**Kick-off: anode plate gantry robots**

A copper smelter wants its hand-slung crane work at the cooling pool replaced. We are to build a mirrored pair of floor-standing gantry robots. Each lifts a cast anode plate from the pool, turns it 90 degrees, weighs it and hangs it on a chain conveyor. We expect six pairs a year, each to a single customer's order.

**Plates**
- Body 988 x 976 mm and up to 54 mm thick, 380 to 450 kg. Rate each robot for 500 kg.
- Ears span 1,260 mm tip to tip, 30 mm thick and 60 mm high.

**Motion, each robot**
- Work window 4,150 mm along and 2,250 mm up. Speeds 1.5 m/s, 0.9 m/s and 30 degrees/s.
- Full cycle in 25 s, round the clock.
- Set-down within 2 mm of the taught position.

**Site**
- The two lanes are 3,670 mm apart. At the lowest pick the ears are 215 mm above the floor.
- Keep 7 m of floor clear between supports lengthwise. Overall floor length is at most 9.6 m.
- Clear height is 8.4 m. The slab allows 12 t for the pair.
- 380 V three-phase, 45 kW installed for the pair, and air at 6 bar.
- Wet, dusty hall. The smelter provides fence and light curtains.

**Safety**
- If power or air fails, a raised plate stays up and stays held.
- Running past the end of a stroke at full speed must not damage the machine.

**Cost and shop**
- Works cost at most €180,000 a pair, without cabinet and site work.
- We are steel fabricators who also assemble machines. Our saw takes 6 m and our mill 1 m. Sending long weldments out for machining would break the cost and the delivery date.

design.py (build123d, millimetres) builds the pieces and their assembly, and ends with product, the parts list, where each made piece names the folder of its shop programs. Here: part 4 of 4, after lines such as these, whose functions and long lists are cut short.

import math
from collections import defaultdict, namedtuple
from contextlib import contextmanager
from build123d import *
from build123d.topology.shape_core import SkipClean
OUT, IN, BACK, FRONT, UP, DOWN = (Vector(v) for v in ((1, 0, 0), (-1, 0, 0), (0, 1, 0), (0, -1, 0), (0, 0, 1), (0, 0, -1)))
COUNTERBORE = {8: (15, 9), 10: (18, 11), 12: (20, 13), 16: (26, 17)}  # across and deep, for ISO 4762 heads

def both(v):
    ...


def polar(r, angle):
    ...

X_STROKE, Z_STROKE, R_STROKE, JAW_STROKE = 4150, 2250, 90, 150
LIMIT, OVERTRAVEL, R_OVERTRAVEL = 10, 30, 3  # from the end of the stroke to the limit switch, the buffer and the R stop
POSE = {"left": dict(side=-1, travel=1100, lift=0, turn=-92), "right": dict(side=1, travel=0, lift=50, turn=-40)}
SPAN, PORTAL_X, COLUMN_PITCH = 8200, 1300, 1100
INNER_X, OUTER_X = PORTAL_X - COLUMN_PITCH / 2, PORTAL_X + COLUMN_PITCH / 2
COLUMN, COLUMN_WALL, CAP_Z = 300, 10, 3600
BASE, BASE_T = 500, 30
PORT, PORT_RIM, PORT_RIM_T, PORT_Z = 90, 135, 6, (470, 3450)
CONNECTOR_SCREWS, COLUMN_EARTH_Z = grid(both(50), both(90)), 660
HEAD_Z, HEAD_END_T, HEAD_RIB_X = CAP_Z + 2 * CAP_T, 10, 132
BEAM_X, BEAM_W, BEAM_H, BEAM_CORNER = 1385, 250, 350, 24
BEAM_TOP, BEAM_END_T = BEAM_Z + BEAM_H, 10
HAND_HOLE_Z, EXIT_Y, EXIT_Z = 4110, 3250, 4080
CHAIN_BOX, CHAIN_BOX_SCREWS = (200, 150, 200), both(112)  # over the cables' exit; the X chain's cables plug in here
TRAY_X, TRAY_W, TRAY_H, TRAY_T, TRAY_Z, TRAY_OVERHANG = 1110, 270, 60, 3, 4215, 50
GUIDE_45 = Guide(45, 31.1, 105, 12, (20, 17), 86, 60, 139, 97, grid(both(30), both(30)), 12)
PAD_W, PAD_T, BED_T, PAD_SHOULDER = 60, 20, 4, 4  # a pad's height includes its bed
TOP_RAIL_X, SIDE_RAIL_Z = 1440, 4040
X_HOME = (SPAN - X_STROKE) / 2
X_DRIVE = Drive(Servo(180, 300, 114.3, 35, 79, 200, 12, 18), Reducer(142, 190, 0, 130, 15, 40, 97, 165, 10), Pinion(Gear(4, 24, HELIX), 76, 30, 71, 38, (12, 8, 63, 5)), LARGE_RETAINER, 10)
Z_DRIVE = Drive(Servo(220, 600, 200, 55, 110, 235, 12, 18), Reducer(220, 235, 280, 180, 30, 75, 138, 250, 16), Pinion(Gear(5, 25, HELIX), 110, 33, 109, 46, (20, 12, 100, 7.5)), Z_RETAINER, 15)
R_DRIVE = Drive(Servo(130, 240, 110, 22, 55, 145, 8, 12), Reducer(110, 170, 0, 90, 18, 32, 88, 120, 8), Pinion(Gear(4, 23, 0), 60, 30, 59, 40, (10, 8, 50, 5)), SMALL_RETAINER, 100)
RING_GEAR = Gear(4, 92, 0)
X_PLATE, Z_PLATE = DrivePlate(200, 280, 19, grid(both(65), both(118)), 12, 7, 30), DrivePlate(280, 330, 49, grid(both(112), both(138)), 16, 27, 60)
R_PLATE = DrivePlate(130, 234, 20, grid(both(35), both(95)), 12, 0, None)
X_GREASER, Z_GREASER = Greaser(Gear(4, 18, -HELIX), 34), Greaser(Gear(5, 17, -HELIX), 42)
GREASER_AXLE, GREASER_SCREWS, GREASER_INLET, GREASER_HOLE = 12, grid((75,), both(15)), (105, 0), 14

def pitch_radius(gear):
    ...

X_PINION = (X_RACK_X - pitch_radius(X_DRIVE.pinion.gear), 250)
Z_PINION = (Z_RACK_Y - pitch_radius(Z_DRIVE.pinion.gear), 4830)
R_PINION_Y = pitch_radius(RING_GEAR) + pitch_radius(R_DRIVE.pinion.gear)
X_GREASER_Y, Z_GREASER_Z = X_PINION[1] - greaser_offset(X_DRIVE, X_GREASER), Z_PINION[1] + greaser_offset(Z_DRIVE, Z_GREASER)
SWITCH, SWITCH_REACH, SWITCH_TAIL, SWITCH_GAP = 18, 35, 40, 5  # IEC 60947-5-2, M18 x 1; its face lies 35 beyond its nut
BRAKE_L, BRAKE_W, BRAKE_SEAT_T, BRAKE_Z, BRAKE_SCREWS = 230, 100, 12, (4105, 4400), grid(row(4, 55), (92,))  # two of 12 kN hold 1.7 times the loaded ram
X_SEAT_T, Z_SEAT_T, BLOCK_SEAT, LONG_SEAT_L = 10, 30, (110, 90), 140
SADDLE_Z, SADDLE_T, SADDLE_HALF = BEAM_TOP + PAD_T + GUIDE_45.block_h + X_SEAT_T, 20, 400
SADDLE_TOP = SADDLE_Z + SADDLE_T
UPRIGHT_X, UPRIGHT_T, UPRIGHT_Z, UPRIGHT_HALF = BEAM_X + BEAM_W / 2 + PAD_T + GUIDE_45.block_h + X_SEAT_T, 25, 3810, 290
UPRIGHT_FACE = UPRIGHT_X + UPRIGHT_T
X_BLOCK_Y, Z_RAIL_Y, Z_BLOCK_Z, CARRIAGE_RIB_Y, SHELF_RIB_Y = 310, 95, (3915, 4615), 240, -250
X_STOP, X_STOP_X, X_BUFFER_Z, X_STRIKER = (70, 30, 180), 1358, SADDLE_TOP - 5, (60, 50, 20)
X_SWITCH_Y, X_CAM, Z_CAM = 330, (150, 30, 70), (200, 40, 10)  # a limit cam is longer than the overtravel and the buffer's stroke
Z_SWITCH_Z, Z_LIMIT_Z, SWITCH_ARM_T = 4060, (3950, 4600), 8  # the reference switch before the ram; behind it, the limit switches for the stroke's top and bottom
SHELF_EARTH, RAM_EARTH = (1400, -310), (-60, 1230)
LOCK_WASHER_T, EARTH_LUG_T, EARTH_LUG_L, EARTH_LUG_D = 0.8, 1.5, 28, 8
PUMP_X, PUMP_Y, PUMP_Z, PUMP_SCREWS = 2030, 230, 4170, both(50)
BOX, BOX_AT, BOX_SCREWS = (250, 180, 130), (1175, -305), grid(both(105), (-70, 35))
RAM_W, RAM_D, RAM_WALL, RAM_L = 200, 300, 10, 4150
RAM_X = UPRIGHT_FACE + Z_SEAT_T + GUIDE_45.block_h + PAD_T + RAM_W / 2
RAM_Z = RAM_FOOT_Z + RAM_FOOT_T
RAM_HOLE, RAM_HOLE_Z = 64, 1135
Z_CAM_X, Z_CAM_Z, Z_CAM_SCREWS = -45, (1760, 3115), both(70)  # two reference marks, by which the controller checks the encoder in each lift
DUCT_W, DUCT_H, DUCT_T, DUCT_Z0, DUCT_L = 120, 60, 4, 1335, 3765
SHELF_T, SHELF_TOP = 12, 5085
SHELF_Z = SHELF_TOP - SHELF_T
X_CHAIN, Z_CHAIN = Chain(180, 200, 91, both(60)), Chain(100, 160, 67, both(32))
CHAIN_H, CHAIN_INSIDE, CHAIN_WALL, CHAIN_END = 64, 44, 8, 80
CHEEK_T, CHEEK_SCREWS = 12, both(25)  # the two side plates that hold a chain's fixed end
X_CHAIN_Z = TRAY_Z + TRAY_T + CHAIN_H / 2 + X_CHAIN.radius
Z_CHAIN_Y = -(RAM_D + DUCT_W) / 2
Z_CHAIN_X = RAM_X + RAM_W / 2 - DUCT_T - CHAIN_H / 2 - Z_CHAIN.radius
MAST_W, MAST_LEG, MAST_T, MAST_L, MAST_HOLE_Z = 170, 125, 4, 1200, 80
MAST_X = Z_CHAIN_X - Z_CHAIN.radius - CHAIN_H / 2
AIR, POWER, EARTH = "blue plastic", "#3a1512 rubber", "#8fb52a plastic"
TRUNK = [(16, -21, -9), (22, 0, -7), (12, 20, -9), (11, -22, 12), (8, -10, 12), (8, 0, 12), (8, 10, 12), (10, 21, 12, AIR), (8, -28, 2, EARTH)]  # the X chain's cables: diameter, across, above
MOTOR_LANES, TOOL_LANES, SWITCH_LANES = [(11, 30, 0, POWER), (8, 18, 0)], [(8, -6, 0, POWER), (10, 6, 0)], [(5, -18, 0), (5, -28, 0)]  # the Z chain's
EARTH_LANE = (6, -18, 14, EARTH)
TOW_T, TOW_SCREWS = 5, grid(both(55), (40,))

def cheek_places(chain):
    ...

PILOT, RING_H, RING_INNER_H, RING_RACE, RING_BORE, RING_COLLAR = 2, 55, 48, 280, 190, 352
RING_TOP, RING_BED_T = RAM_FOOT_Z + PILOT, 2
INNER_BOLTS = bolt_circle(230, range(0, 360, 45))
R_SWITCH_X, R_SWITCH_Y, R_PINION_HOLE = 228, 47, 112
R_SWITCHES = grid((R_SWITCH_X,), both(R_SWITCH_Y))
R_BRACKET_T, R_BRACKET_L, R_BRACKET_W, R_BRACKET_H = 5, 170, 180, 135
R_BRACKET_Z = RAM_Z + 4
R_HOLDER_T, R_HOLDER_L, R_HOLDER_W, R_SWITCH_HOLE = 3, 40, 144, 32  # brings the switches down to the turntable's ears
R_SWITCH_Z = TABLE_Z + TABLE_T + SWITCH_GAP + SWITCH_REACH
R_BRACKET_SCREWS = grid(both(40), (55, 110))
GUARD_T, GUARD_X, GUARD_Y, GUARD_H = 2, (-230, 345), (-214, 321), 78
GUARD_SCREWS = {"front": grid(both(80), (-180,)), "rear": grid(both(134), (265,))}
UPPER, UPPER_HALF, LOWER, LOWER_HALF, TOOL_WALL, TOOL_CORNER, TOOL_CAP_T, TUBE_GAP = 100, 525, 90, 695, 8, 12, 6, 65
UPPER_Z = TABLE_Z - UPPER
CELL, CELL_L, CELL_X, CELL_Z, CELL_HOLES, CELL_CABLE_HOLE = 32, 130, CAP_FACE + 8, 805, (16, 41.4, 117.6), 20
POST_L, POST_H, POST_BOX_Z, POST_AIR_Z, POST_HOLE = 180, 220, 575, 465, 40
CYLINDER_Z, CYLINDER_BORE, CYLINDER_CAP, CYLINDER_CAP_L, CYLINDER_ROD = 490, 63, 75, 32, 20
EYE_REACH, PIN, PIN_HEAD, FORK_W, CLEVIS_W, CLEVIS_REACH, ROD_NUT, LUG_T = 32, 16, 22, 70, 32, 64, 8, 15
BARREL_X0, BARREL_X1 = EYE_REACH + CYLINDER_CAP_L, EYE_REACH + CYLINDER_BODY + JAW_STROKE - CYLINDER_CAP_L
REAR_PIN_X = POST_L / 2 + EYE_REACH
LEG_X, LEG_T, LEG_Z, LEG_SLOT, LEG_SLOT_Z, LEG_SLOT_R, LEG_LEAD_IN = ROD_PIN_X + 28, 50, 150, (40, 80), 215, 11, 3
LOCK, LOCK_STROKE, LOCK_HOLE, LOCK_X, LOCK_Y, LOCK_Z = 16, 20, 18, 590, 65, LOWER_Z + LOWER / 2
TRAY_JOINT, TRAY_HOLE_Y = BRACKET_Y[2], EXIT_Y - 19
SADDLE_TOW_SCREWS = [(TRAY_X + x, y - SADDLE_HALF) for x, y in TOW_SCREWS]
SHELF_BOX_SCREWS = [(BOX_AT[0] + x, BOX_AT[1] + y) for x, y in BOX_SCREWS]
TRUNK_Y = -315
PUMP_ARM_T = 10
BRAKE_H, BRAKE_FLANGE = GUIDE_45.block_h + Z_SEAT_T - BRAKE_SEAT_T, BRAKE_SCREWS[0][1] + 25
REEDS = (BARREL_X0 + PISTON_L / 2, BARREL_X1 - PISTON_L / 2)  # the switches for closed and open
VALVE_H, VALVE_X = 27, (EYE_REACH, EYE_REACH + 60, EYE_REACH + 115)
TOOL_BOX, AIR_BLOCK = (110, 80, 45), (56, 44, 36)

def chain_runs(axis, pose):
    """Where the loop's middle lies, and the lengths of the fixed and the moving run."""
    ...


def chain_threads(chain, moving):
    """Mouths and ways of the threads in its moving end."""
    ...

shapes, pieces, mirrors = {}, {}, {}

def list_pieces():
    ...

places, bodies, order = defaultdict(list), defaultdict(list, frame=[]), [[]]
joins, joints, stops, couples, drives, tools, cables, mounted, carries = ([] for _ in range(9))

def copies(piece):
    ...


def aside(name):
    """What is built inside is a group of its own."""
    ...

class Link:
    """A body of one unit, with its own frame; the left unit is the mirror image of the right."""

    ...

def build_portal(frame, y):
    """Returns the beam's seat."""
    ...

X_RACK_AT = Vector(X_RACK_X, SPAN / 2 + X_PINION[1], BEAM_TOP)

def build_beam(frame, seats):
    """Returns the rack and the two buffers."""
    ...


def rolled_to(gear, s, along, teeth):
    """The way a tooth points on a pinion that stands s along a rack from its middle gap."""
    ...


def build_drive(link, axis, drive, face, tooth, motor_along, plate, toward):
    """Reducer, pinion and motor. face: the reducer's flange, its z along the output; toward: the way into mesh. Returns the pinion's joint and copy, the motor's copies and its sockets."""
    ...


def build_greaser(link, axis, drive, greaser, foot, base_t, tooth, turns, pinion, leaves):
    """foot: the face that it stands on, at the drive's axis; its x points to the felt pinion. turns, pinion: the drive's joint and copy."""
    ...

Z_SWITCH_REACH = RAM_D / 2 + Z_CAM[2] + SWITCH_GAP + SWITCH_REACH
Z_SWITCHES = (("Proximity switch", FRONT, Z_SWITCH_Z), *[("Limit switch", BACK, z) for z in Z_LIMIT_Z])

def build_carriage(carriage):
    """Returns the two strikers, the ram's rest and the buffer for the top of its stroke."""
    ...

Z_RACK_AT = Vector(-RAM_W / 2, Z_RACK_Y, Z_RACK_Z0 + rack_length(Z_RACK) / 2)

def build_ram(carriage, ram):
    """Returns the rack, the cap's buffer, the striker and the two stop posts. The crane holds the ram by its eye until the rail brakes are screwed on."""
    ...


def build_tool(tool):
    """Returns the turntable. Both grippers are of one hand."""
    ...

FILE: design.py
def lay_chain(axis, chain, still, moving, loop_at, turn):
    """still carries the fixed end; loop_at gives the loop's middle on it, from its place along the axis."""
    loop, fixed, free = chain_runs(axis, POSE[still.hand])
    plane, carrier = Plane(loop_at(loop), x_dir=turn["along"], z_dir=turn["up"]), Link(moving.hand, moving.name, still.place)
    seat_t, tow_t = (TRAY_T, TOW_T) if axis == "X" else (MAST_T, DUCT_T)
    cheeks = [plane.from_local_coords((fixed - CHAIN_END / 2, -chain.radius - CHAIN_H / 2, z)) for z in cheek_places(chain)]
    still.add("Chain cheek", cheeks, plane.y_dir, 130, up=plane.y_dir, along=plane.x_dir)
    still.screws(6, 16, [p + plane.x_dir * x - plane.y_dir * seat_t for p in cheeks for x in CHEEK_SCREWS], -plane.y_dir)
    order[-1].append({"put": [carrier.put(f"{still.hand.title()} {axis} chain", plane.origin, **turn)], "in_place": "threaded"})
    threads = chain_threads(chain, free)
    carrier.screws(6, 12, [plane.from_local_coords(mouth - way * tow_t) for mouth, way in threads], plane.y_dir * -threads[0][1].Y)
    return loop


def run(lanes, across, *stations, branch=None):
    """Cables side by side along one way. lanes: (diameter, across, above[, finish]); a station is (link, point[, bend radius]).
    On the link named by branch, a cable has left its lane and follows the stations themselves."""
    points = [link.point(p) for link, p, *_ in stations]
    ways = [(b - a).normalized() for a, b in zip(points, points[1:])]
    u = stations[0][0].way(across)
    v = ways[0].cross(u) * stations[0][0].side
    marks = [(stations[0][0].body, points[0], ways[0], u, v)]
    for (link, _, radius), corner, before, after in zip(stations[1:-1], points[1:], ways, ways[1:]):
        angle = before.get_angle(after)
        reach, pivot = radius * math.tan(math.radians(angle / 2)), Axis((0, 0, 0), before.cross(after))
        if (corner - before * reach - marks[-1][1]).length > 1:
            marks.append((link.body, corner - before * reach, before, u, v))
        u, v = u.rotate(pivot, angle), v.rotate(pivot, angle)
        marks.append((link.body, corner + after * reach, after, u, v))
    if (points[-1] - marks[-1][1]).length > 1:
        marks.append((stations[-1][0].body, points[-1], ways[-1], u, v))
    for d, a, b, *finish in lanes:
        cables.append({"d": d, "finish": (finish or ["black rubber"])[0], "through": [[body, p if branch and body == branch.body else p + u * a + v * b, way] for body, p, way, u, v in marks]})


def lead(d, link, *points, finish="black rubber"):
    """One cable on one link, with bends of 3.5 diameters."""
    first = (Vector(points[1]) - Vector(points[0])).normalized()
    run([(d, 0, 0, finish)], Plane((0, 0, 0), z_dir=first).x_dir, (link, points[0]), *[(link, p, 3.5 * d) for p in points[1:-1]], (link, points[-1]))

def lay_cables(frame, carriage, ram, tool, x_loop, z_loop, plugs):
    head, low, high, r = HEAD_Z + COLUMN / 2, X_CHAIN_Z - X_CHAIN.radius, X_CHAIN_Z + X_CHAIN.radius, X_CHAIN.radius
    through_clamp = [(d, across, above * frame.side, *finish) for d, across, above, *finish in TRUNK]  # its pattern is the same in both units
    run(through_clamp, UP, (frame, (OUTER_X, COLUMN / 2, PORT_Z[0])), (frame, (OUTER_X, 0, PORT_Z[0]), 90), (frame, (OUTER_X, 0, head), 100), (frame, (BEAM_X, 0, head), 100),
        (frame, (BEAM_X, 0, EXIT_Z), 85), (frame, (BEAM_X, EXIT_Y, EXIT_Z), 90), (frame, (BEAM_X - BEAM_W / 2 - 5, EXIT_Y, EXIT_Z)))
    run(TRUNK, IN, (frame, (TRAY_X, EXIT_Y, EXIT_Z + CHAIN_BOX[1] / 2)), (frame, (TRAY_X, EXIT_Y, low), 85),
        (frame, (TRAY_X, x_loop - r, low), r), (frame, (TRAY_X, x_loop - r, high), r), (carriage, (TRAY_X, TRUNK_Y, high), 90), (carriage, (TRAY_X, TRUNK_Y, SHELF_TOP)))
    back, outer, low, high = BOX_AT[1] + BOX[1] / 2 - 2, BOX_AT[0] + BOX[0] / 2 - 2, SHELF_TOP + 30, SHELF_TOP + 50
    lug = LOCK_WASHER_T + EARTH_LUG_D / 2 + 0.5
    lead(6, frame, *[(OUTER_X, COLUMN / 2 + y, z) for y, z in ((20, PORT_Z[0] + 75), (20, 580), (lug, 610), (lug, COLUMN_EARTH_Z - EARTH_LUG_L))], finish=EARTH)
    lead(6, carriage, *[(x, SHELF_EARTH[1], SHELF_TOP + z) for x, z in ((outer, 25), (1320, 25), (1350, lug), (SHELF_EARTH[0] - EARTH_LUG_L, lug))], finish=EARTH)
    for d, x, (px, py, pz) in zip((16, 8), (1110, 1085), plugs["X"]):
        lead(d, carriage, (x, back, high), (x, -120, high), (x, 60, pz), (px, 60, pz), (px, py, pz))
    for d, x, room, (px, py, pz) in zip((22, 8), (1160, 1135), (95, 45), plugs["Z"]):
        lead(d, carriage, (x, back, high), (x, py + room, high), (px, py + room, pz), (px, py, pz))
    track, tail, top = RAM_X + Z_CAM_X, Z_SWITCH_REACH + SWITCH_TAIL, SHELF_TOP + 80
    lead(5, carriage, (outer, -370, low), (X_STOP_X, -370, low), (X_STOP_X, -415, low), (X_STOP_X, -415, 4560), (X_STOP_X, -X_SWITCH_Y, 4560), (X_STOP_X, -X_SWITCH_Y, SADDLE_TOP + SWITCH_TAIL))
    lead(5, carriage, (outer, -350, high), (1690, -350, high), (1690, -350, Z_SWITCH_Z), (track, -350, Z_SWITCH_Z), (track, -tail, Z_SWITCH_Z))

    def round_back(d, lane, x, z, *points, **finish):
        """From the junction box behind the motors to x, down to z, and on."""
        start, y = 1120 - 12 * lane, 330 + 14 * lane
        lead(d, carriage, (start, back, top), (start, y, top), (x, y, top), (x, y, z), *[(p[0], y, z) if len(p) == 1 else p for p in points], **finish)
    plug, brake = (PUMP_X - 45, PUMP_Y - 12), UPRIGHT_FACE + (BRAKE_SEAT_T + Z_SEAT_T) / 2
    round_back(6, 0, 1500, 4730, plug[:1], (*plug, 4400), (*plug, PUMP_Z + 30))
    for lane, z in zip((2, 1), Z_LIMIT_Z):
        round_back(5, lane, 1660, z, (track,), (track, tail, z))
    for lane, z in zip((4, 3), BRAKE_Z):
        round_back(6, lane, brake, z, (brake, Z_RAIL_Y + BRAKE_FLANGE, z), finish=AIR)
    round_back(5, 5, X_STOP_X, 4560, (X_STOP_X, X_SWITCH_Y, 4560), (X_STOP_X, X_SWITCH_Y, SADDLE_TOP + SWITCH_TAIL))
    x_inlet, z_inlet = (X_PINION[0], X_GREASER_Y - GREASER_INLET[0]), (Z_PINION[0], Z_GREASER_Z + GREASER_INLET[0])
    for port, x, z, ends in zip(both(60), (1450, 1470), (4700, 4715), ([(1450, x_inlet[1], 4700), (*x_inlet, 4520), (*x_inlet, SADDLE_Z)], [(1470, 310, z_inlet[1]), (1470, *z_inlet), (UPRIGHT_FACE, *z_inlet)])):
        lead(6, carriage, (PUMP_X + port, PUMP_Y - 55, PUMP_Z + 110), (PUMP_X + port, PUMP_Y - 55, 4400), (PUMP_X + port, 310, z), (x, 310, z), *ends)
    r, z = Z_CHAIN.radius, SHELF_TOP + MAST_HOLE_Z
    x, y = Z_CHAIN_X + r - RAM_X, Z_CHAIN_Y
    chain = [(carriage, (outer, -270, z)), (carriage, (outer + 50, -270, z), 60), (carriage, (outer + 130, y, z), 60), (carriage, (Z_CHAIN_X - r, y, z), 45),
             (carriage, (Z_CHAIN_X - r, y, z_loop + r), r), (carriage, (Z_CHAIN_X + r, y, z_loop + r), r)]
    for lane, (px, py, pz), drop in zip(MOTOR_LANES, plugs["R"], (1270, 1290)):
        run([lane], BACK, *chain, (ram, (x, y + lane[1], drop), 45), (ram, (175, y + lane[1], drop), 60), (ram, (175, py, pz), 60), (ram, (px, py, pz)), branch=ram)
    for lane, end in zip(TOOL_LANES, (POST_BOX_Z, POST_AIR_Z)):
        run([lane], BACK, *chain, (ram, (x, y, 1320), 60), (ram, (0, y, 1220), 60), (ram, (0, y, RAM_HOLE_Z), 45), (ram, (0, 0, RAM_HOLE_Z), 60), (tool, (0, 0, end), 35), (tool, (0, LOWER / 2, end)))
    for lane, (px, py), level in zip(SWITCH_LANES, R_SWITCHES, (1170, 1185)):
        corners = [(x, y + lane[1], 1290), (125, y + lane[1], level), (125, py, level), (px, py, level)]
        run([lane], BACK, *chain, *[(ram, p, 40) for p in corners], (ram, (px, py, R_SWITCH_Z + SWITCH_TAIL)), branch=ram)
    corners = [(x + EARTH_LANE[2], y + EARTH_LANE[1], 1310), (RAM_W / 2 + lug, y + EARTH_LANE[1], RAM_EARTH[1])]
    run([EARTH_LANE], BACK, *chain, *[(ram, p, 25) for p in corners], (ram, (RAM_W / 2 + lug, RAM_EARTH[0] - EARTH_LUG_L, RAM_EARTH[1])), branch=ram)
    face, cell, gap, deck = LOWER / 2, CELL_Z + CELL / 2, UPPER_Z - TUBE_GAP / 2, CYLINDER_Z + CYLINDER_CAP / 2 + 13
    valve, side = REAR_PIN_X + VALVE_X[1], TOOL_BOX[0] / 2
    lead(5, tool, (0, face + 20, POST_AIR_Z + AIR_BLOCK[1] / 2), (0, face + 20, POST_BOX_Z - TOOL_BOX[1] / 2))  # dump valve, lock valve and pressure switch
    for way in (1, -1):
        def to_end(d, *points, **finish):
            lead(d, tool, *[(way * x, y, z) for x, y, z in points], **finish)
        to_end(5, (CELL_X - 14, 0, cell), (17, 0, cell), (17, 0, gap), (30, face + 22, gap), (30, face + 22, POST_BOX_Z + TOOL_BOX[1] / 2))  # load cell
        for d, start, y, z, finish in ((5, POST_BOX_Z, 10, LOCK_Z - 5, "black rubber"), (6, POST_AIR_Z, -10, LOCK_Z + 5, "white plastic")):  # the lock's sensor and its air
            to_end(d, (15, face, start), (15, y, start), (15, y, z), (LOCK_X, y, z), (LOCK_X, way * tool.side * face, z), finish=finish)
        to_end(5, (side, face + 25, POST_BOX_Z + 22), (valve + 25, face + 25, POST_BOX_Z + 22), (valve + 25, face + 25, deck + 3), (valve + 25, 11, deck + 3))  # coils
        for x, z in zip(REEDS, (POST_BOX_Z - 20, POST_BOX_Z - 10)):
            to_end(5, (side, face + 38, z), (REAR_PIN_X + x, face + 38, z), (REAR_PIN_X + x, face + 38, CYLINDER_Z - 40), (REAR_PIN_X + x, 5, CYLINDER_Z - 40))
        front, rear, below = REAR_PIN_X + BARREL_X1 + CYLINDER_CAP_L / 2, REAR_PIN_X + EYE_REACH + CYLINDER_CAP_L / 2, 2 * CYLINDER_Z - deck
        for hose in ([(15, face + AIR_BLOCK[2], POST_AIR_Z), (15, face + 70, POST_AIR_Z), (valve - 25, face + 70, deck), (valve - 25, 17, deck)],  # supply
                     [(valve - 15, -17, deck), (valve - 15, -50, deck), (front, -50, deck), (front, -7, deck)],  # closes
                     [(rear, -17, deck), (rear, -55, deck), (rear, -55, below), (rear, -7, below)]):  # opens
            to_end(8, *hose, finish="white plastic")


def build_unit(hand):
    pose, frame = POSE[hand], Link(hand)
    carriage = frame.child("carriage", Pos(0, X_HOME + pose["travel"]))
    ram = carriage.child("ram", Pos(RAM_X, 0, pose["lift"]))
    tool = ram.child("tool", Rot(0, 0, pose["turn"]))
    x_range = [-pose["travel"] - OVERTRAVEL, X_STROKE - pose["travel"] + OVERTRAVEL]
    z_range = [-pose["lift"] - OVERTRAVEL, Z_STROKE - pose["lift"] + OVERTRAVEL]
    r_range = [-R_STROKE - pose["turn"] - R_OVERTRAVEL, R_OVERTRAVEL - pose["turn"]]
    travel = frame.joint("travel", "slide", carriage, (TOP_RAIL_X, X_HOME + pose["travel"], BEAM_TOP + PAD_T + GUIDE_45.h), BACK, range=x_range)
    lift = carriage.joint("lift", "slide", ram, (RAM_X - RAM_W / 2 - PAD_T - GUIDE_45.h, 0, sum(Z_BLOCK_Z) / 2), UP, range=z_range)
    turn = ram.joint("turn", "hinge", tool, (0, 0, RING_TOP - RING_H / 2), UP, range=r_range)
    plugs = {}

    x_rack, x_buffers = build_beam(frame, {y: build_portal(frame, y) for y in (0, SPAN)})
    x_strikers, rest, top_buffer = build_carriage(carriage)

    gear = X_DRIVE.pinion.gear
    tooth = rolled_to(gear, X_HOME + pose["travel"] + X_PINION[1] - X_RACK_AT.Y, BACK, IN)
    joint, pinion, motor, plugs["X"] = build_drive(carriage, "X", X_DRIVE, Plane((*X_PINION, SADDLE_TOP + X_PLATE.seat + X_PLATE.t), x_dir=OUT, z_dir=DOWN), tooth, FRONT, X_PLATE, OUT)
    build_greaser(carriage, "X", X_DRIVE, X_GREASER, Plane((*X_PINION, SADDLE_Z), x_dir=FRONT, z_dir=DOWN), SADDLE_T, tooth, joint, pinion, IN)
    couples.append({"follows": joint, "drive": travel, "ratio": math.degrees(1 / pitch_radius(gear)), "between": [pinion, x_rack]})
    drives.append({"joint": travel, "by": motor, "rated": 3200, "peak": 9000, "speed": 1500, "brake": True})
    stops.extend({"joint": travel, "at": at, "between": pair} for at, *pair in zip(x_range, x_strikers, x_buffers))

    z_rack, cap_buffer, striker, posts = build_ram(carriage, ram)
    z_loop = lay_chain("Z", Z_CHAIN, carriage, ram, lambda z: (Z_CHAIN_X, Z_CHAIN_Y, z), dict(up=FRONT, along=DOWN))
    gear = Z_DRIVE.pinion.gear
    tooth = rolled_to(gear, Z_RACK_AT.Z + pose["lift"] - Z_PINION[1], DOWN, FRONT)
    joint, pinion, motor, plugs["Z"] = build_drive(carriage, "Z", Z_DRIVE, Plane((UPRIGHT_X - Z_PLATE.seat - Z_PLATE.t, *Z_PINION), x_dir=UP, z_dir=OUT), tooth, BACK, Z_PLATE, BACK)
    build_greaser(carriage, "Z", Z_DRIVE, Z_GREASER, Plane((UPRIGHT_FACE, *Z_PINION), x_dir=UP, z_dir=OUT), UPRIGHT_T, tooth, joint, pinion, FRONT)
    couples.append({"follows": joint, "drive": lift, "ratio": math.degrees(1 / pitch_radius(gear)), "between": [pinion, z_rack]})
    drives.append({"joint": lift, "by": motor, "rated": 15400, "peak": 30000, "speed": 900, "brake": True})
    stops.extend({"joint": lift, "at": at, "between": pair} for at, pair in zip(z_range, ([cap_buffer, rest], [striker, top_buffer])))

    gear = R_DRIVE.pinion.gear
    ratio = RING_GEAR.teeth / gear.teeth
    tooth = Vector(polar(1, 180 / gear.teeth - 90 - ratio * (pose["turn"] + R_STROKE / 2 - 90)))
    joint, pinion, motor, plugs["R"] = build_drive(ram, "R", R_DRIVE, Plane((0, R_PINION_Y, RAM_Z + R_PLATE.t), x_dir=OUT, z_dir=DOWN), tooth, OUT, R_PLATE, FRONT)
    ring = tool.child("tool", Rot(0, 0, R_STROKE / 2)).put("Ring gear", (0, 0, RING_TOP))
    ram.step([ram.put("Slewing ring", (0, 0, RING_TOP)), ring], DOWN, 100)
    ram.screws(12, 60, [(x, y, RING_TOP - RING_INNER_H + COUNTERBORE[12][1]) for x, y in INNER_BOLTS], DOWN)
    couples.append({"follows": joint, "drive": turn, "ratio": ratio, "between": [pinion, ring]})
    drives.append({"joint": turn, "by": motor, "rated": 900, "peak": 1600, "speed": 30, "brake": True})  # the reducer's ratings, to which the motor's current is limited
    with aside(f"{hand} R bracket") as bracket:
        ram.add("R switch holder", [(R_SWITCH_X, 0, R_SWITCH_Z - R_HOLDER_T)], DOWN, weld=ram.add("R bracket", [(RAM_W / 2, 0, R_BRACKET_Z)], None))
    ram.step([bracket], OUT)
    ram.screws(10, 16, [(RAM_W / 2 + R_BRACKET_T, y, R_BRACKET_Z + z) for y, z in R_BRACKET_SCREWS], OUT)
    ram.add("Proximity switch", [(x, y, R_SWITCH_Z) for x, y in R_SWITCHES], UP, 110)
    table = build_tool(tool)
    stops.extend({"joint": turn, "at": at, "between": [table, post]} for at, post in zip(r_range, posts))
    tools.append({"on": table, "at": tool.point((0, 0, LEG_SLOT_Z)), "payload_kg": 500})
    for half, way in (("front", FRONT), ("rear", BACK)):
        ram.add(f"{hand.title()} {half} guard", [(0, 0, RAM_Z)], way, 350)
        ram.screws(6, 12, [(x, y, RAM_Z + GUARD_T) for x, y in GUARD_SCREWS[half]], UP, "ISO7380", then=way * 250)

    carriage.add("Limit switch", [(X_STOP_X, y, SADDLE_TOP) for y in both(X_SWITCH_Y)], UP, 110)
    for piece, way, z in Z_SWITCHES:
        carriage.add(piece, [Vector(RAM_X + Z_CAM_X, 0, z) + way * Z_SWITCH_REACH], way, 110, up=way)
    carriage.add("Lubricator", [(PUMP_X, PUMP_Y, PUMP_Z)], FRONT, up=FRONT, along=UP)
    carriage.screws(8, 25, [(PUMP_X + x, PUMP_Y + PUMP_ARM_T, PUMP_Z) for x in PUMP_SCREWS], BACK)
    carriage.add("Junction box", [(*BOX_AT, SHELF_TOP)], UP)
    carriage.screws(6, 20, [(x, y, SHELF_Z) for x, y in SHELF_BOX_SCREWS], DOWN)
    carriage.add("Towing bracket", [(TRAY_X, -SADDLE_HALF, SADDLE_TOP)], UP)
    carriage.screws(10, 20, [(x, y, SADDLE_TOP + TOW_T) for x, y in SADDLE_TOW_SCREWS], UP)
    frame.add("Base connector", [(OUTER_X, COLUMN / 2, PORT_Z[0])], BACK, up=BACK)
    frame.screws(6, 16, [(OUTER_X + x, COLUMN / 2 + 6, PORT_Z[0] + z) for x, z in CONNECTOR_SCREWS], BACK)
    for link, p, way, wire in ((frame, Vector(OUTER_X, COLUMN / 2, COLUMN_EARTH_Z), BACK, DOWN), (carriage, Vector(*SHELF_EARTH, SHELF_TOP), UP, IN), (ram, Vector(RAM_W / 2, *RAM_EARTH), OUT, FRONT)):
        link.add("Lock washer", [p], way, 20, up=way)  # each earth wire has a screw of its own, on a bare spot
        link.add("Earth lug", [p + way * LOCK_WASHER_T], way, 20, up=way, along=wire)
        link.screws(8, 12, [p + way * (LOCK_WASHER_T + EARTH_LUG_T)], way)
    frame.add("Tray grommet", [(TRAY_X, TRAY_HOLE_Y, TRAY_Z + TRAY_T)], UP, 40)
    frame.add("Beam grommet", [(BEAM_X - BEAM_W / 2, EXIT_Y, EXIT_Z)], IN, 40, up=IN)
    frame.add("Chain box", [(BEAM_X - BEAM_W / 2, EXIT_Y, EXIT_Z)], IN, 300, up=IN)
    frame.screws(6, 16, [(BEAM_X - BEAM_W / 2 - 4, EXIT_Y + y, EXIT_Z) for y in CHAIN_BOX_SCREWS], IN)
    carriage.add("Mast grommet", [(MAST_X - MAST_T, Z_CHAIN_Y, SHELF_TOP + MAST_HOLE_Z)], IN, 40, up=IN)
    ram.add("Ram grommet", [(0, -RAM_D / 2, RAM_HOLE_Z)], FRONT, 40, up=FRONT)
    x_loop = lay_chain("X", X_CHAIN, frame, carriage, lambda y: (TRAY_X, y, X_CHAIN_Z), dict(up=OUT, along=BACK))
    lay_cables(frame, carriage, ram, tool, x_loop, z_loop, plugs)


def work_cycle():
    def move(seconds, travel=None, lift=None, turn=None, jaws=None, locks=None):
        aim = {}
        for hand, pose in POSE.items():
            aim.update({f"{hand} {name}": to - pose[name] for name, to in (("travel", travel), ("lift", lift), ("turn", turn)) if to is not None})
            aim.update({f"{hand} jaw {end}{part}": to for end in "AB" for part, to in (("", jaws), (" lock", locks)) if to is not None})
        return {"move": aim, "seconds": seconds}
    return [move(0.5, lift=0, turn=-R_STROKE, locks=LOCK_STROKE), move(0.5, jaws=JAW_STROKE), move(0.2, locks=0), move(1.4, lift=Z_STROKE), move(2, travel=X_STROKE, turn=0), move(1.1, lift=900),
            move(0.2, locks=LOCK_STROKE), move(0.5, jaws=0), move(0.2, locks=0)]


if __name__ == "__main__":
    list_pieces()
    for hand in POSE:
        build_unit(hand)
    assembly = Compound(children=[
        *copies("Column"),  # Column
        *copies("Cable column"),  # Cable column
        *copies("Base plate"),  # Base plate
        *copies("Foot gusset"),  # Foot gusset
        *copies("Cap plate"),  # Cap plate
        *copies("Cap rib"),  # Cap rib
        *copies("Crosshead"),  # Crosshead
        *copies("Crosshead end"),  # Crosshead end
        *copies("Crosshead flange"),  # Crosshead flange
        *copies("Crosshead rib"),  # Crosshead rib
        *copies("Beam seat"),  # Beam seat
        *copies("Hand hole cover"),  # Hand hole cover
        *copies("Tray bracket"),  # Tray bracket
        *copies("R bracket"),  # R bracket
        *copies("R switch holder"),  # R switch holder
        *copies("Left front beam"),  # Left front beam
        *copies("Right front beam"),  # Right front beam
        *copies("Rear beam"),  # Rear beam
        *copies("Beam diaphragm"),  # Beam diaphragm
        *copies("Beam end"),  # Beam end
        *copies("Beam foot"),  # Beam foot
        *copies("Beam gusset"),  # Beam gusset
        *copies("Rail pad"),  # Rail pad
        *copies("X rack pad"),  # X rack pad
        *copies("X stop"),  # X stop
        *copies("X cam"),  # X cam
        *copies("Front tray"),  # Front tray
        *copies("Rear tray"),  # Rear tray
        *copies("Saddle"),  # Saddle
        *copies("Upright"),  # Upright
        *copies("Carriage rib"),  # Carriage rib
        *copies("X block seat"),  # X block seat
        *copies("Z block seat"),  # Z block seat
        *copies("Shelf"),  # Shelf
        *copies("Shelf rib"),  # Shelf rib
        *copies("Mast"),  # Mast
        *copies("Stop post"),  # Stop post
        *copies("Push block"),  # Push block
        *copies("Switch arm"),  # Switch arm
        *copies("Pump arm"),  # Pump arm
        *copies("Towing bracket"),  # Towing bracket
        *copies("Z datum seat"),  # Z datum seat
        *copies("X drive seat"),  # X drive seat
        *copies("Z drive seat"),  # Z drive seat
        *copies("Brake seat"),  # Brake seat
        *copies("Z push block"),  # Z push block
        *copies("X striker"),  # X striker
        *copies("Z rest"),  # Z rest
        *copies("Z rail pad"),  # Z rail pad
        *copies("Left ram"),  # Left ram
        *copies("Right ram"),  # Right ram
        *copies("Z rack pad"),  # Z rack pad
        *copies("Ram foot"),  # Ram foot
        *copies("Ram cap"),  # Ram cap
        *copies("Ram gusset"),  # Ram gusset
        *copies("Duct"),  # Duct
        *copies("Z stop"),  # Z stop
        *copies("Left front guard"),  # Left front guard
        *copies("Right front guard"),  # Right front guard
        *copies("Left rear guard"),  # Left rear guard
        *copies("Right rear guard"),  # Right rear guard
        *copies("Turntable"),  # Turntable
        *copies("Tool gusset"),  # Tool gusset
        *copies("Upper tube"),  # Upper tube
        *copies("Lower tube"),  # Lower tube
        *copies("Upper tube cap"),  # Upper tube cap
        *copies("Lower tube cap"),  # Lower tube cap
        *copies("Post cap"),  # Post cap
        *copies("Upper cell seat"),  # Upper cell seat
        *copies("Hanger nose"),  # Hanger nose
        *copies("Stay post"),  # Stay post
        *copies("Cylinder post"),  # Cylinder post
        *copies("Jaw rail pad"),  # Jaw rail pad
        *copies("Jaw plate"),  # Jaw plate
        *copies("Jaw leg"),  # Jaw leg
        *copies("Jaw shoe"),  # Jaw shoe
        *copies("Jaw lug"),  # Jaw lug
        *copies("R stop post"),  # R stop post
        *copies("X drive plate"),  # X drive plate
        *copies("Z drive plate"),  # Z drive plate
        *copies("R drive plate"),  # R drive plate
        *copies("Z cam"),  # Z cam
        *copies("Z striker"),  # Z striker
        *copies("Large retainer"),  # Large retainer
        *copies("Small retainer"),  # Small retainer
        *copies("Z retainer"),  # Z retainer
        *copies("Port collar"),  # Port collar
        *copies("Rear pin"),  # Rear pin
        *copies("Rod pin"),  # Rod pin
        *copies("Washer M12"),  # Washer M12
        *copies("Washer M16"),  # Washer M16
        *copies("Washer M20"),  # Washer M20
        *copies("Nut M12"),  # Nut M12
        *copies("Rod nut"),  # Rod nut
        *copies("Cup nut"),  # Cup nut
        *copies("Lock washer"),  # Lock washer
        *copies("Earth lug"),  # Earth lug
        *copies("E-clip"),  # E-clip
        *copies("Eye bolt"),  # Eye bolt
        *copies("X rail"),  # X rail
        *copies("Short X rail"),  # Short X rail
        *copies("Z rail"),  # Z rail
        *copies("Jaw rail"),  # Jaw rail
        *copies("X rail bed"),  # X rail bed
        *copies("Z rail bed"),  # Z rail bed
        *copies("X rack bed"),  # X rack bed
        *copies("Z rack bed"),  # Z rack bed
        *copies("Ring bed"),  # Ring bed
        *copies("Rail brake"),  # Rail brake
        *copies("Guide block"),  # Guide block
        *copies("Long guide block"),  # Long guide block
        *copies("Jaw block"),  # Jaw block
        *copies("X rack"),  # X rack
        *copies("Z rack"),  # Z rack
        *copies("X motor"),  # X motor
        *copies("X rotor"),  # X rotor
        *copies("X reducer"),  # X reducer
        *copies("X reducer input"),  # X reducer input
        *copies("X reducer output"),  # X reducer output
        *copies("X pinion"),  # X pinion
        *copies("X key"),  # X key
        *copies("Z motor"),  # Z motor
        *copies("Z rotor"),  # Z rotor
        *copies("Z reducer"),  # Z reducer
        *copies("Z reducer input"),  # Z reducer input
        *copies("Z reducer output"),  # Z reducer output
        *copies("Z pinion"),  # Z pinion
        *copies("Z key"),  # Z key
        *copies("R motor"),  # R motor
        *copies("R rotor"),  # R rotor
        *copies("R reducer"),  # R reducer
        *copies("R reducer input"),  # R reducer input
        *copies("R reducer output"),  # R reducer output
        *copies("R pinion"),  # R pinion
        *copies("R key"),  # R key
        *copies("X felt pinion"),  # X felt pinion
        *copies("X felt axle"),  # X felt axle
        *copies("Z felt pinion"),  # Z felt pinion
        *copies("Z felt axle"),  # Z felt axle
        *copies("Slewing ring"),  # Slewing ring
        *copies("Ring gear"),  # Ring gear
        *copies("Cylinder"),  # Cylinder
        *copies("Cylinder barrel"),  # Cylinder barrel
        *copies("Piston rod"),  # Piston rod
        *copies("Rod clevis"),  # Rod clevis
        *copies("Eye bracket"),  # Eye bracket
        *copies("Valve"),  # Valve
        *copies("Valve coil"),  # Valve coil
        *copies("Jaw lock"),  # Jaw lock
        *copies("Lock bolt"),  # Lock bolt
        *copies("Load cell"),  # Load cell
        *copies("Rocker pin"),  # Rocker pin
        *copies("Load cup"),  # Load cup
        *copies("Stay rod"),  # Stay rod
        *copies("Buffer"),  # Buffer
        *copies("Short buffer"),  # Short buffer
        *copies("Crosshead grommet"),  # Crosshead grommet
        *copies("Beam grommet"),  # Beam grommet
        *copies("Tray grommet"),  # Tray grommet
        *copies("Mast grommet"),  # Mast grommet
        *copies("Ram grommet"),  # Ram grommet
        *copies("Cable clamp"),  # Cable clamp
        *copies("Trunk clamp"),  # Trunk clamp
        *copies("Proximity switch"),  # Proximity switch
        *copies("Limit switch"),  # Limit switch
        *copies("Chain box"),  # Chain box
        *copies("Base connector"),  # Base connector
        *copies("Junction box"),  # Junction box
        *copies("Lubricator"),  # Lubricator
        *copies("Tool box"),  # Tool box
        *copies("Air block"),  # Air block
        *copies("Chain cheek"),  # Chain cheek
        *copies("Left X chain"),  # Left X chain
        *copies("Left Z chain"),  # Left Z chain
        *copies("Right X chain"),  # Right X chain
        *copies("Right Z chain"),  # Right Z chain
        *copies("Bolt M20x45"),  # Bolt M20x45
        *copies("Dowel 12x40"),  # Dowel 12x40
        *copies("Button screw M6x12"),  # Button screw M6x12
        *copies("Cap screw M10x40"),  # Cap screw M10x40
        *copies("Bolt M16x40"),  # Bolt M16x40
        *copies("Dowel 12x35"),  # Dowel 12x35
        *copies("Cap screw M12x30"),  # Cap screw M12x30
        *copies("Cap screw M8x50"),  # Cap screw M8x50
        *copies("Dowel 10x60"),  # Dowel 10x60
        *copies("Cap screw M8x20"),  # Cap screw M8x20
        *copies("Button screw M6x10"),  # Button screw M6x10
        *copies("Cap screw M12x45"),  # Cap screw M12x45
        *copies("Cap screw M12x50"),  # Cap screw M12x50
        *copies("Cap screw M10x30"),  # Cap screw M10x30
        *copies("Cap screw M10x25"),  # Cap screw M10x25
        *copies("Countersunk screw M16x40"),  # Countersunk screw M16x40
        *copies("Bolt M12x70"),  # Bolt M12x70
        *copies("Cap screw M12x35"),  # Cap screw M12x35
        *copies("Cap screw M8x35"),  # Cap screw M8x35
        *copies("Cap screw M12x60"),  # Cap screw M12x60
        *copies("Dowel 10x80"),  # Dowel 10x80
        *copies("Countersunk screw M6x20"),  # Countersunk screw M6x20
        *copies("Cap screw M12x70"),  # Cap screw M12x70
        *copies("Cap screw M6x16"),  # Cap screw M6x16
        *copies("Cap screw M6x12"),  # Cap screw M6x12
        *copies("Cap screw M16x55"),  # Cap screw M16x55
        *copies("Countersunk screw M20x50"),  # Countersunk screw M20x50
        *copies("Cap screw M16x100"),  # Cap screw M16x100
        *copies("Cap screw M8x40"),  # Cap screw M8x40
        *copies("Cap screw M8x25"),  # Cap screw M8x25
        *copies("Countersunk screw M12x30"),  # Countersunk screw M12x30
        *copies("Cap screw M12x40"),  # Cap screw M12x40
        *copies("Cap screw M10x16"),  # Cap screw M10x16
        *copies("Cap screw M12x55"),  # Cap screw M12x55
        *copies("Cap screw M4x35"),  # Cap screw M4x35
        *copies("Cap screw M6x20"),  # Cap screw M6x20
        *copies("Cap screw M10x20"),  # Cap screw M10x20
        *copies("Cap screw M8x12"),  # Cap screw M8x12
    ])
    product = {
        "name": "Anode plate gantry robots, 500 kg, mirrored pair",
        "yearly": 6,
        "pieces": pieces,
        "bodies": dict(bodies),
        "joins": joins,  # MAG welds, pressed dowels, and the beds, which bond to their strips
        "joints": joints,
        "stops": stops,
        "couples": couples,
        "drives": drives,
        "tools": tools,
        # Supply rails, all from the cabinet through the base connector; there each drive has its breaker, and the 24 V rails their electronic fuses:
        #   Protective earth, d 8 and d 6, to ring lugs on the column, the carriage and the ram; each motor cable has its own earth core.
        #   380 V three-phase servo outputs: X 12 A (36 peak) on 4G4 + brake pair, d 16; Z 32 A (64 peak) on 4G10 + brake pair, d 22; R 5 A (15 peak) on 4G1.5 + brake pair, d 11.
        #   24 V brake outputs, 1.5 A each, from the three drives, on the brake pairs; the springs apply the brakes when these drop.
        #   5 V encoders, 0.2 A each, from the three drives' encoder inputs, on three screened cables, d 8.
        #   24 V 6 A control supply with fieldbus and safety cores, d 12, to the junction box: Z reference switch and R switches (d 5), grease pump (d 6), and on (d 8) to the tool's I/O module,
        #   which feeds two load cells (10 V), two jaw valves (0.13 A a coil), the lock valve, the lock sensors, the reed switches and the pressure switch, all d 5.
        #   The four limit switches, one for each end of X and of Z (d 5), are wired by the safety cores to the safety relay, past controller and encoders.
        #   The relay's own 24 V output, 0.5 A on the safety cores, holds open the rail brakes' valve in the junction box and the tool's dump valve.
        #   Air, 6 bar, hose d 10 to the junction box and on to the tool's air block; d 6 to each rail brake and each jaw lock; d 8 to each jaw valve and on to both ports of its cylinder.
        #   Without power or air nothing moves: the jaw valves vent both ports, and springs throw the lock bolts and close the rail brakes. X and Z start only when both bolts report home.
        #   Grease, d 6, from the pump to a felt pinion in the X and in the Z pinion; the slow ring gear is greased by hand.
        #   The stop buttons, on the cabinet and the fence, and the limit switches act through the safety relay: the drives brake, then lose their torque, all brakes close, and the tool's air is dumped.
        #   The cell's fence and light curtains, which belong to the site, keep people from the open racks and their pinions; the ring gears have guards of their own, which are still open below.
        "cables": cables,
        "order": order[0],
        "show": work_cycle(),
        "carries": carries,
        "stands": False,
        "mounted": mounted,  # anchored and grouted on site
        "spec": {"size": [SPAN + BASE, None, None], "grams": 10_400_000, "volts": 380, "watts": 45000},
    }
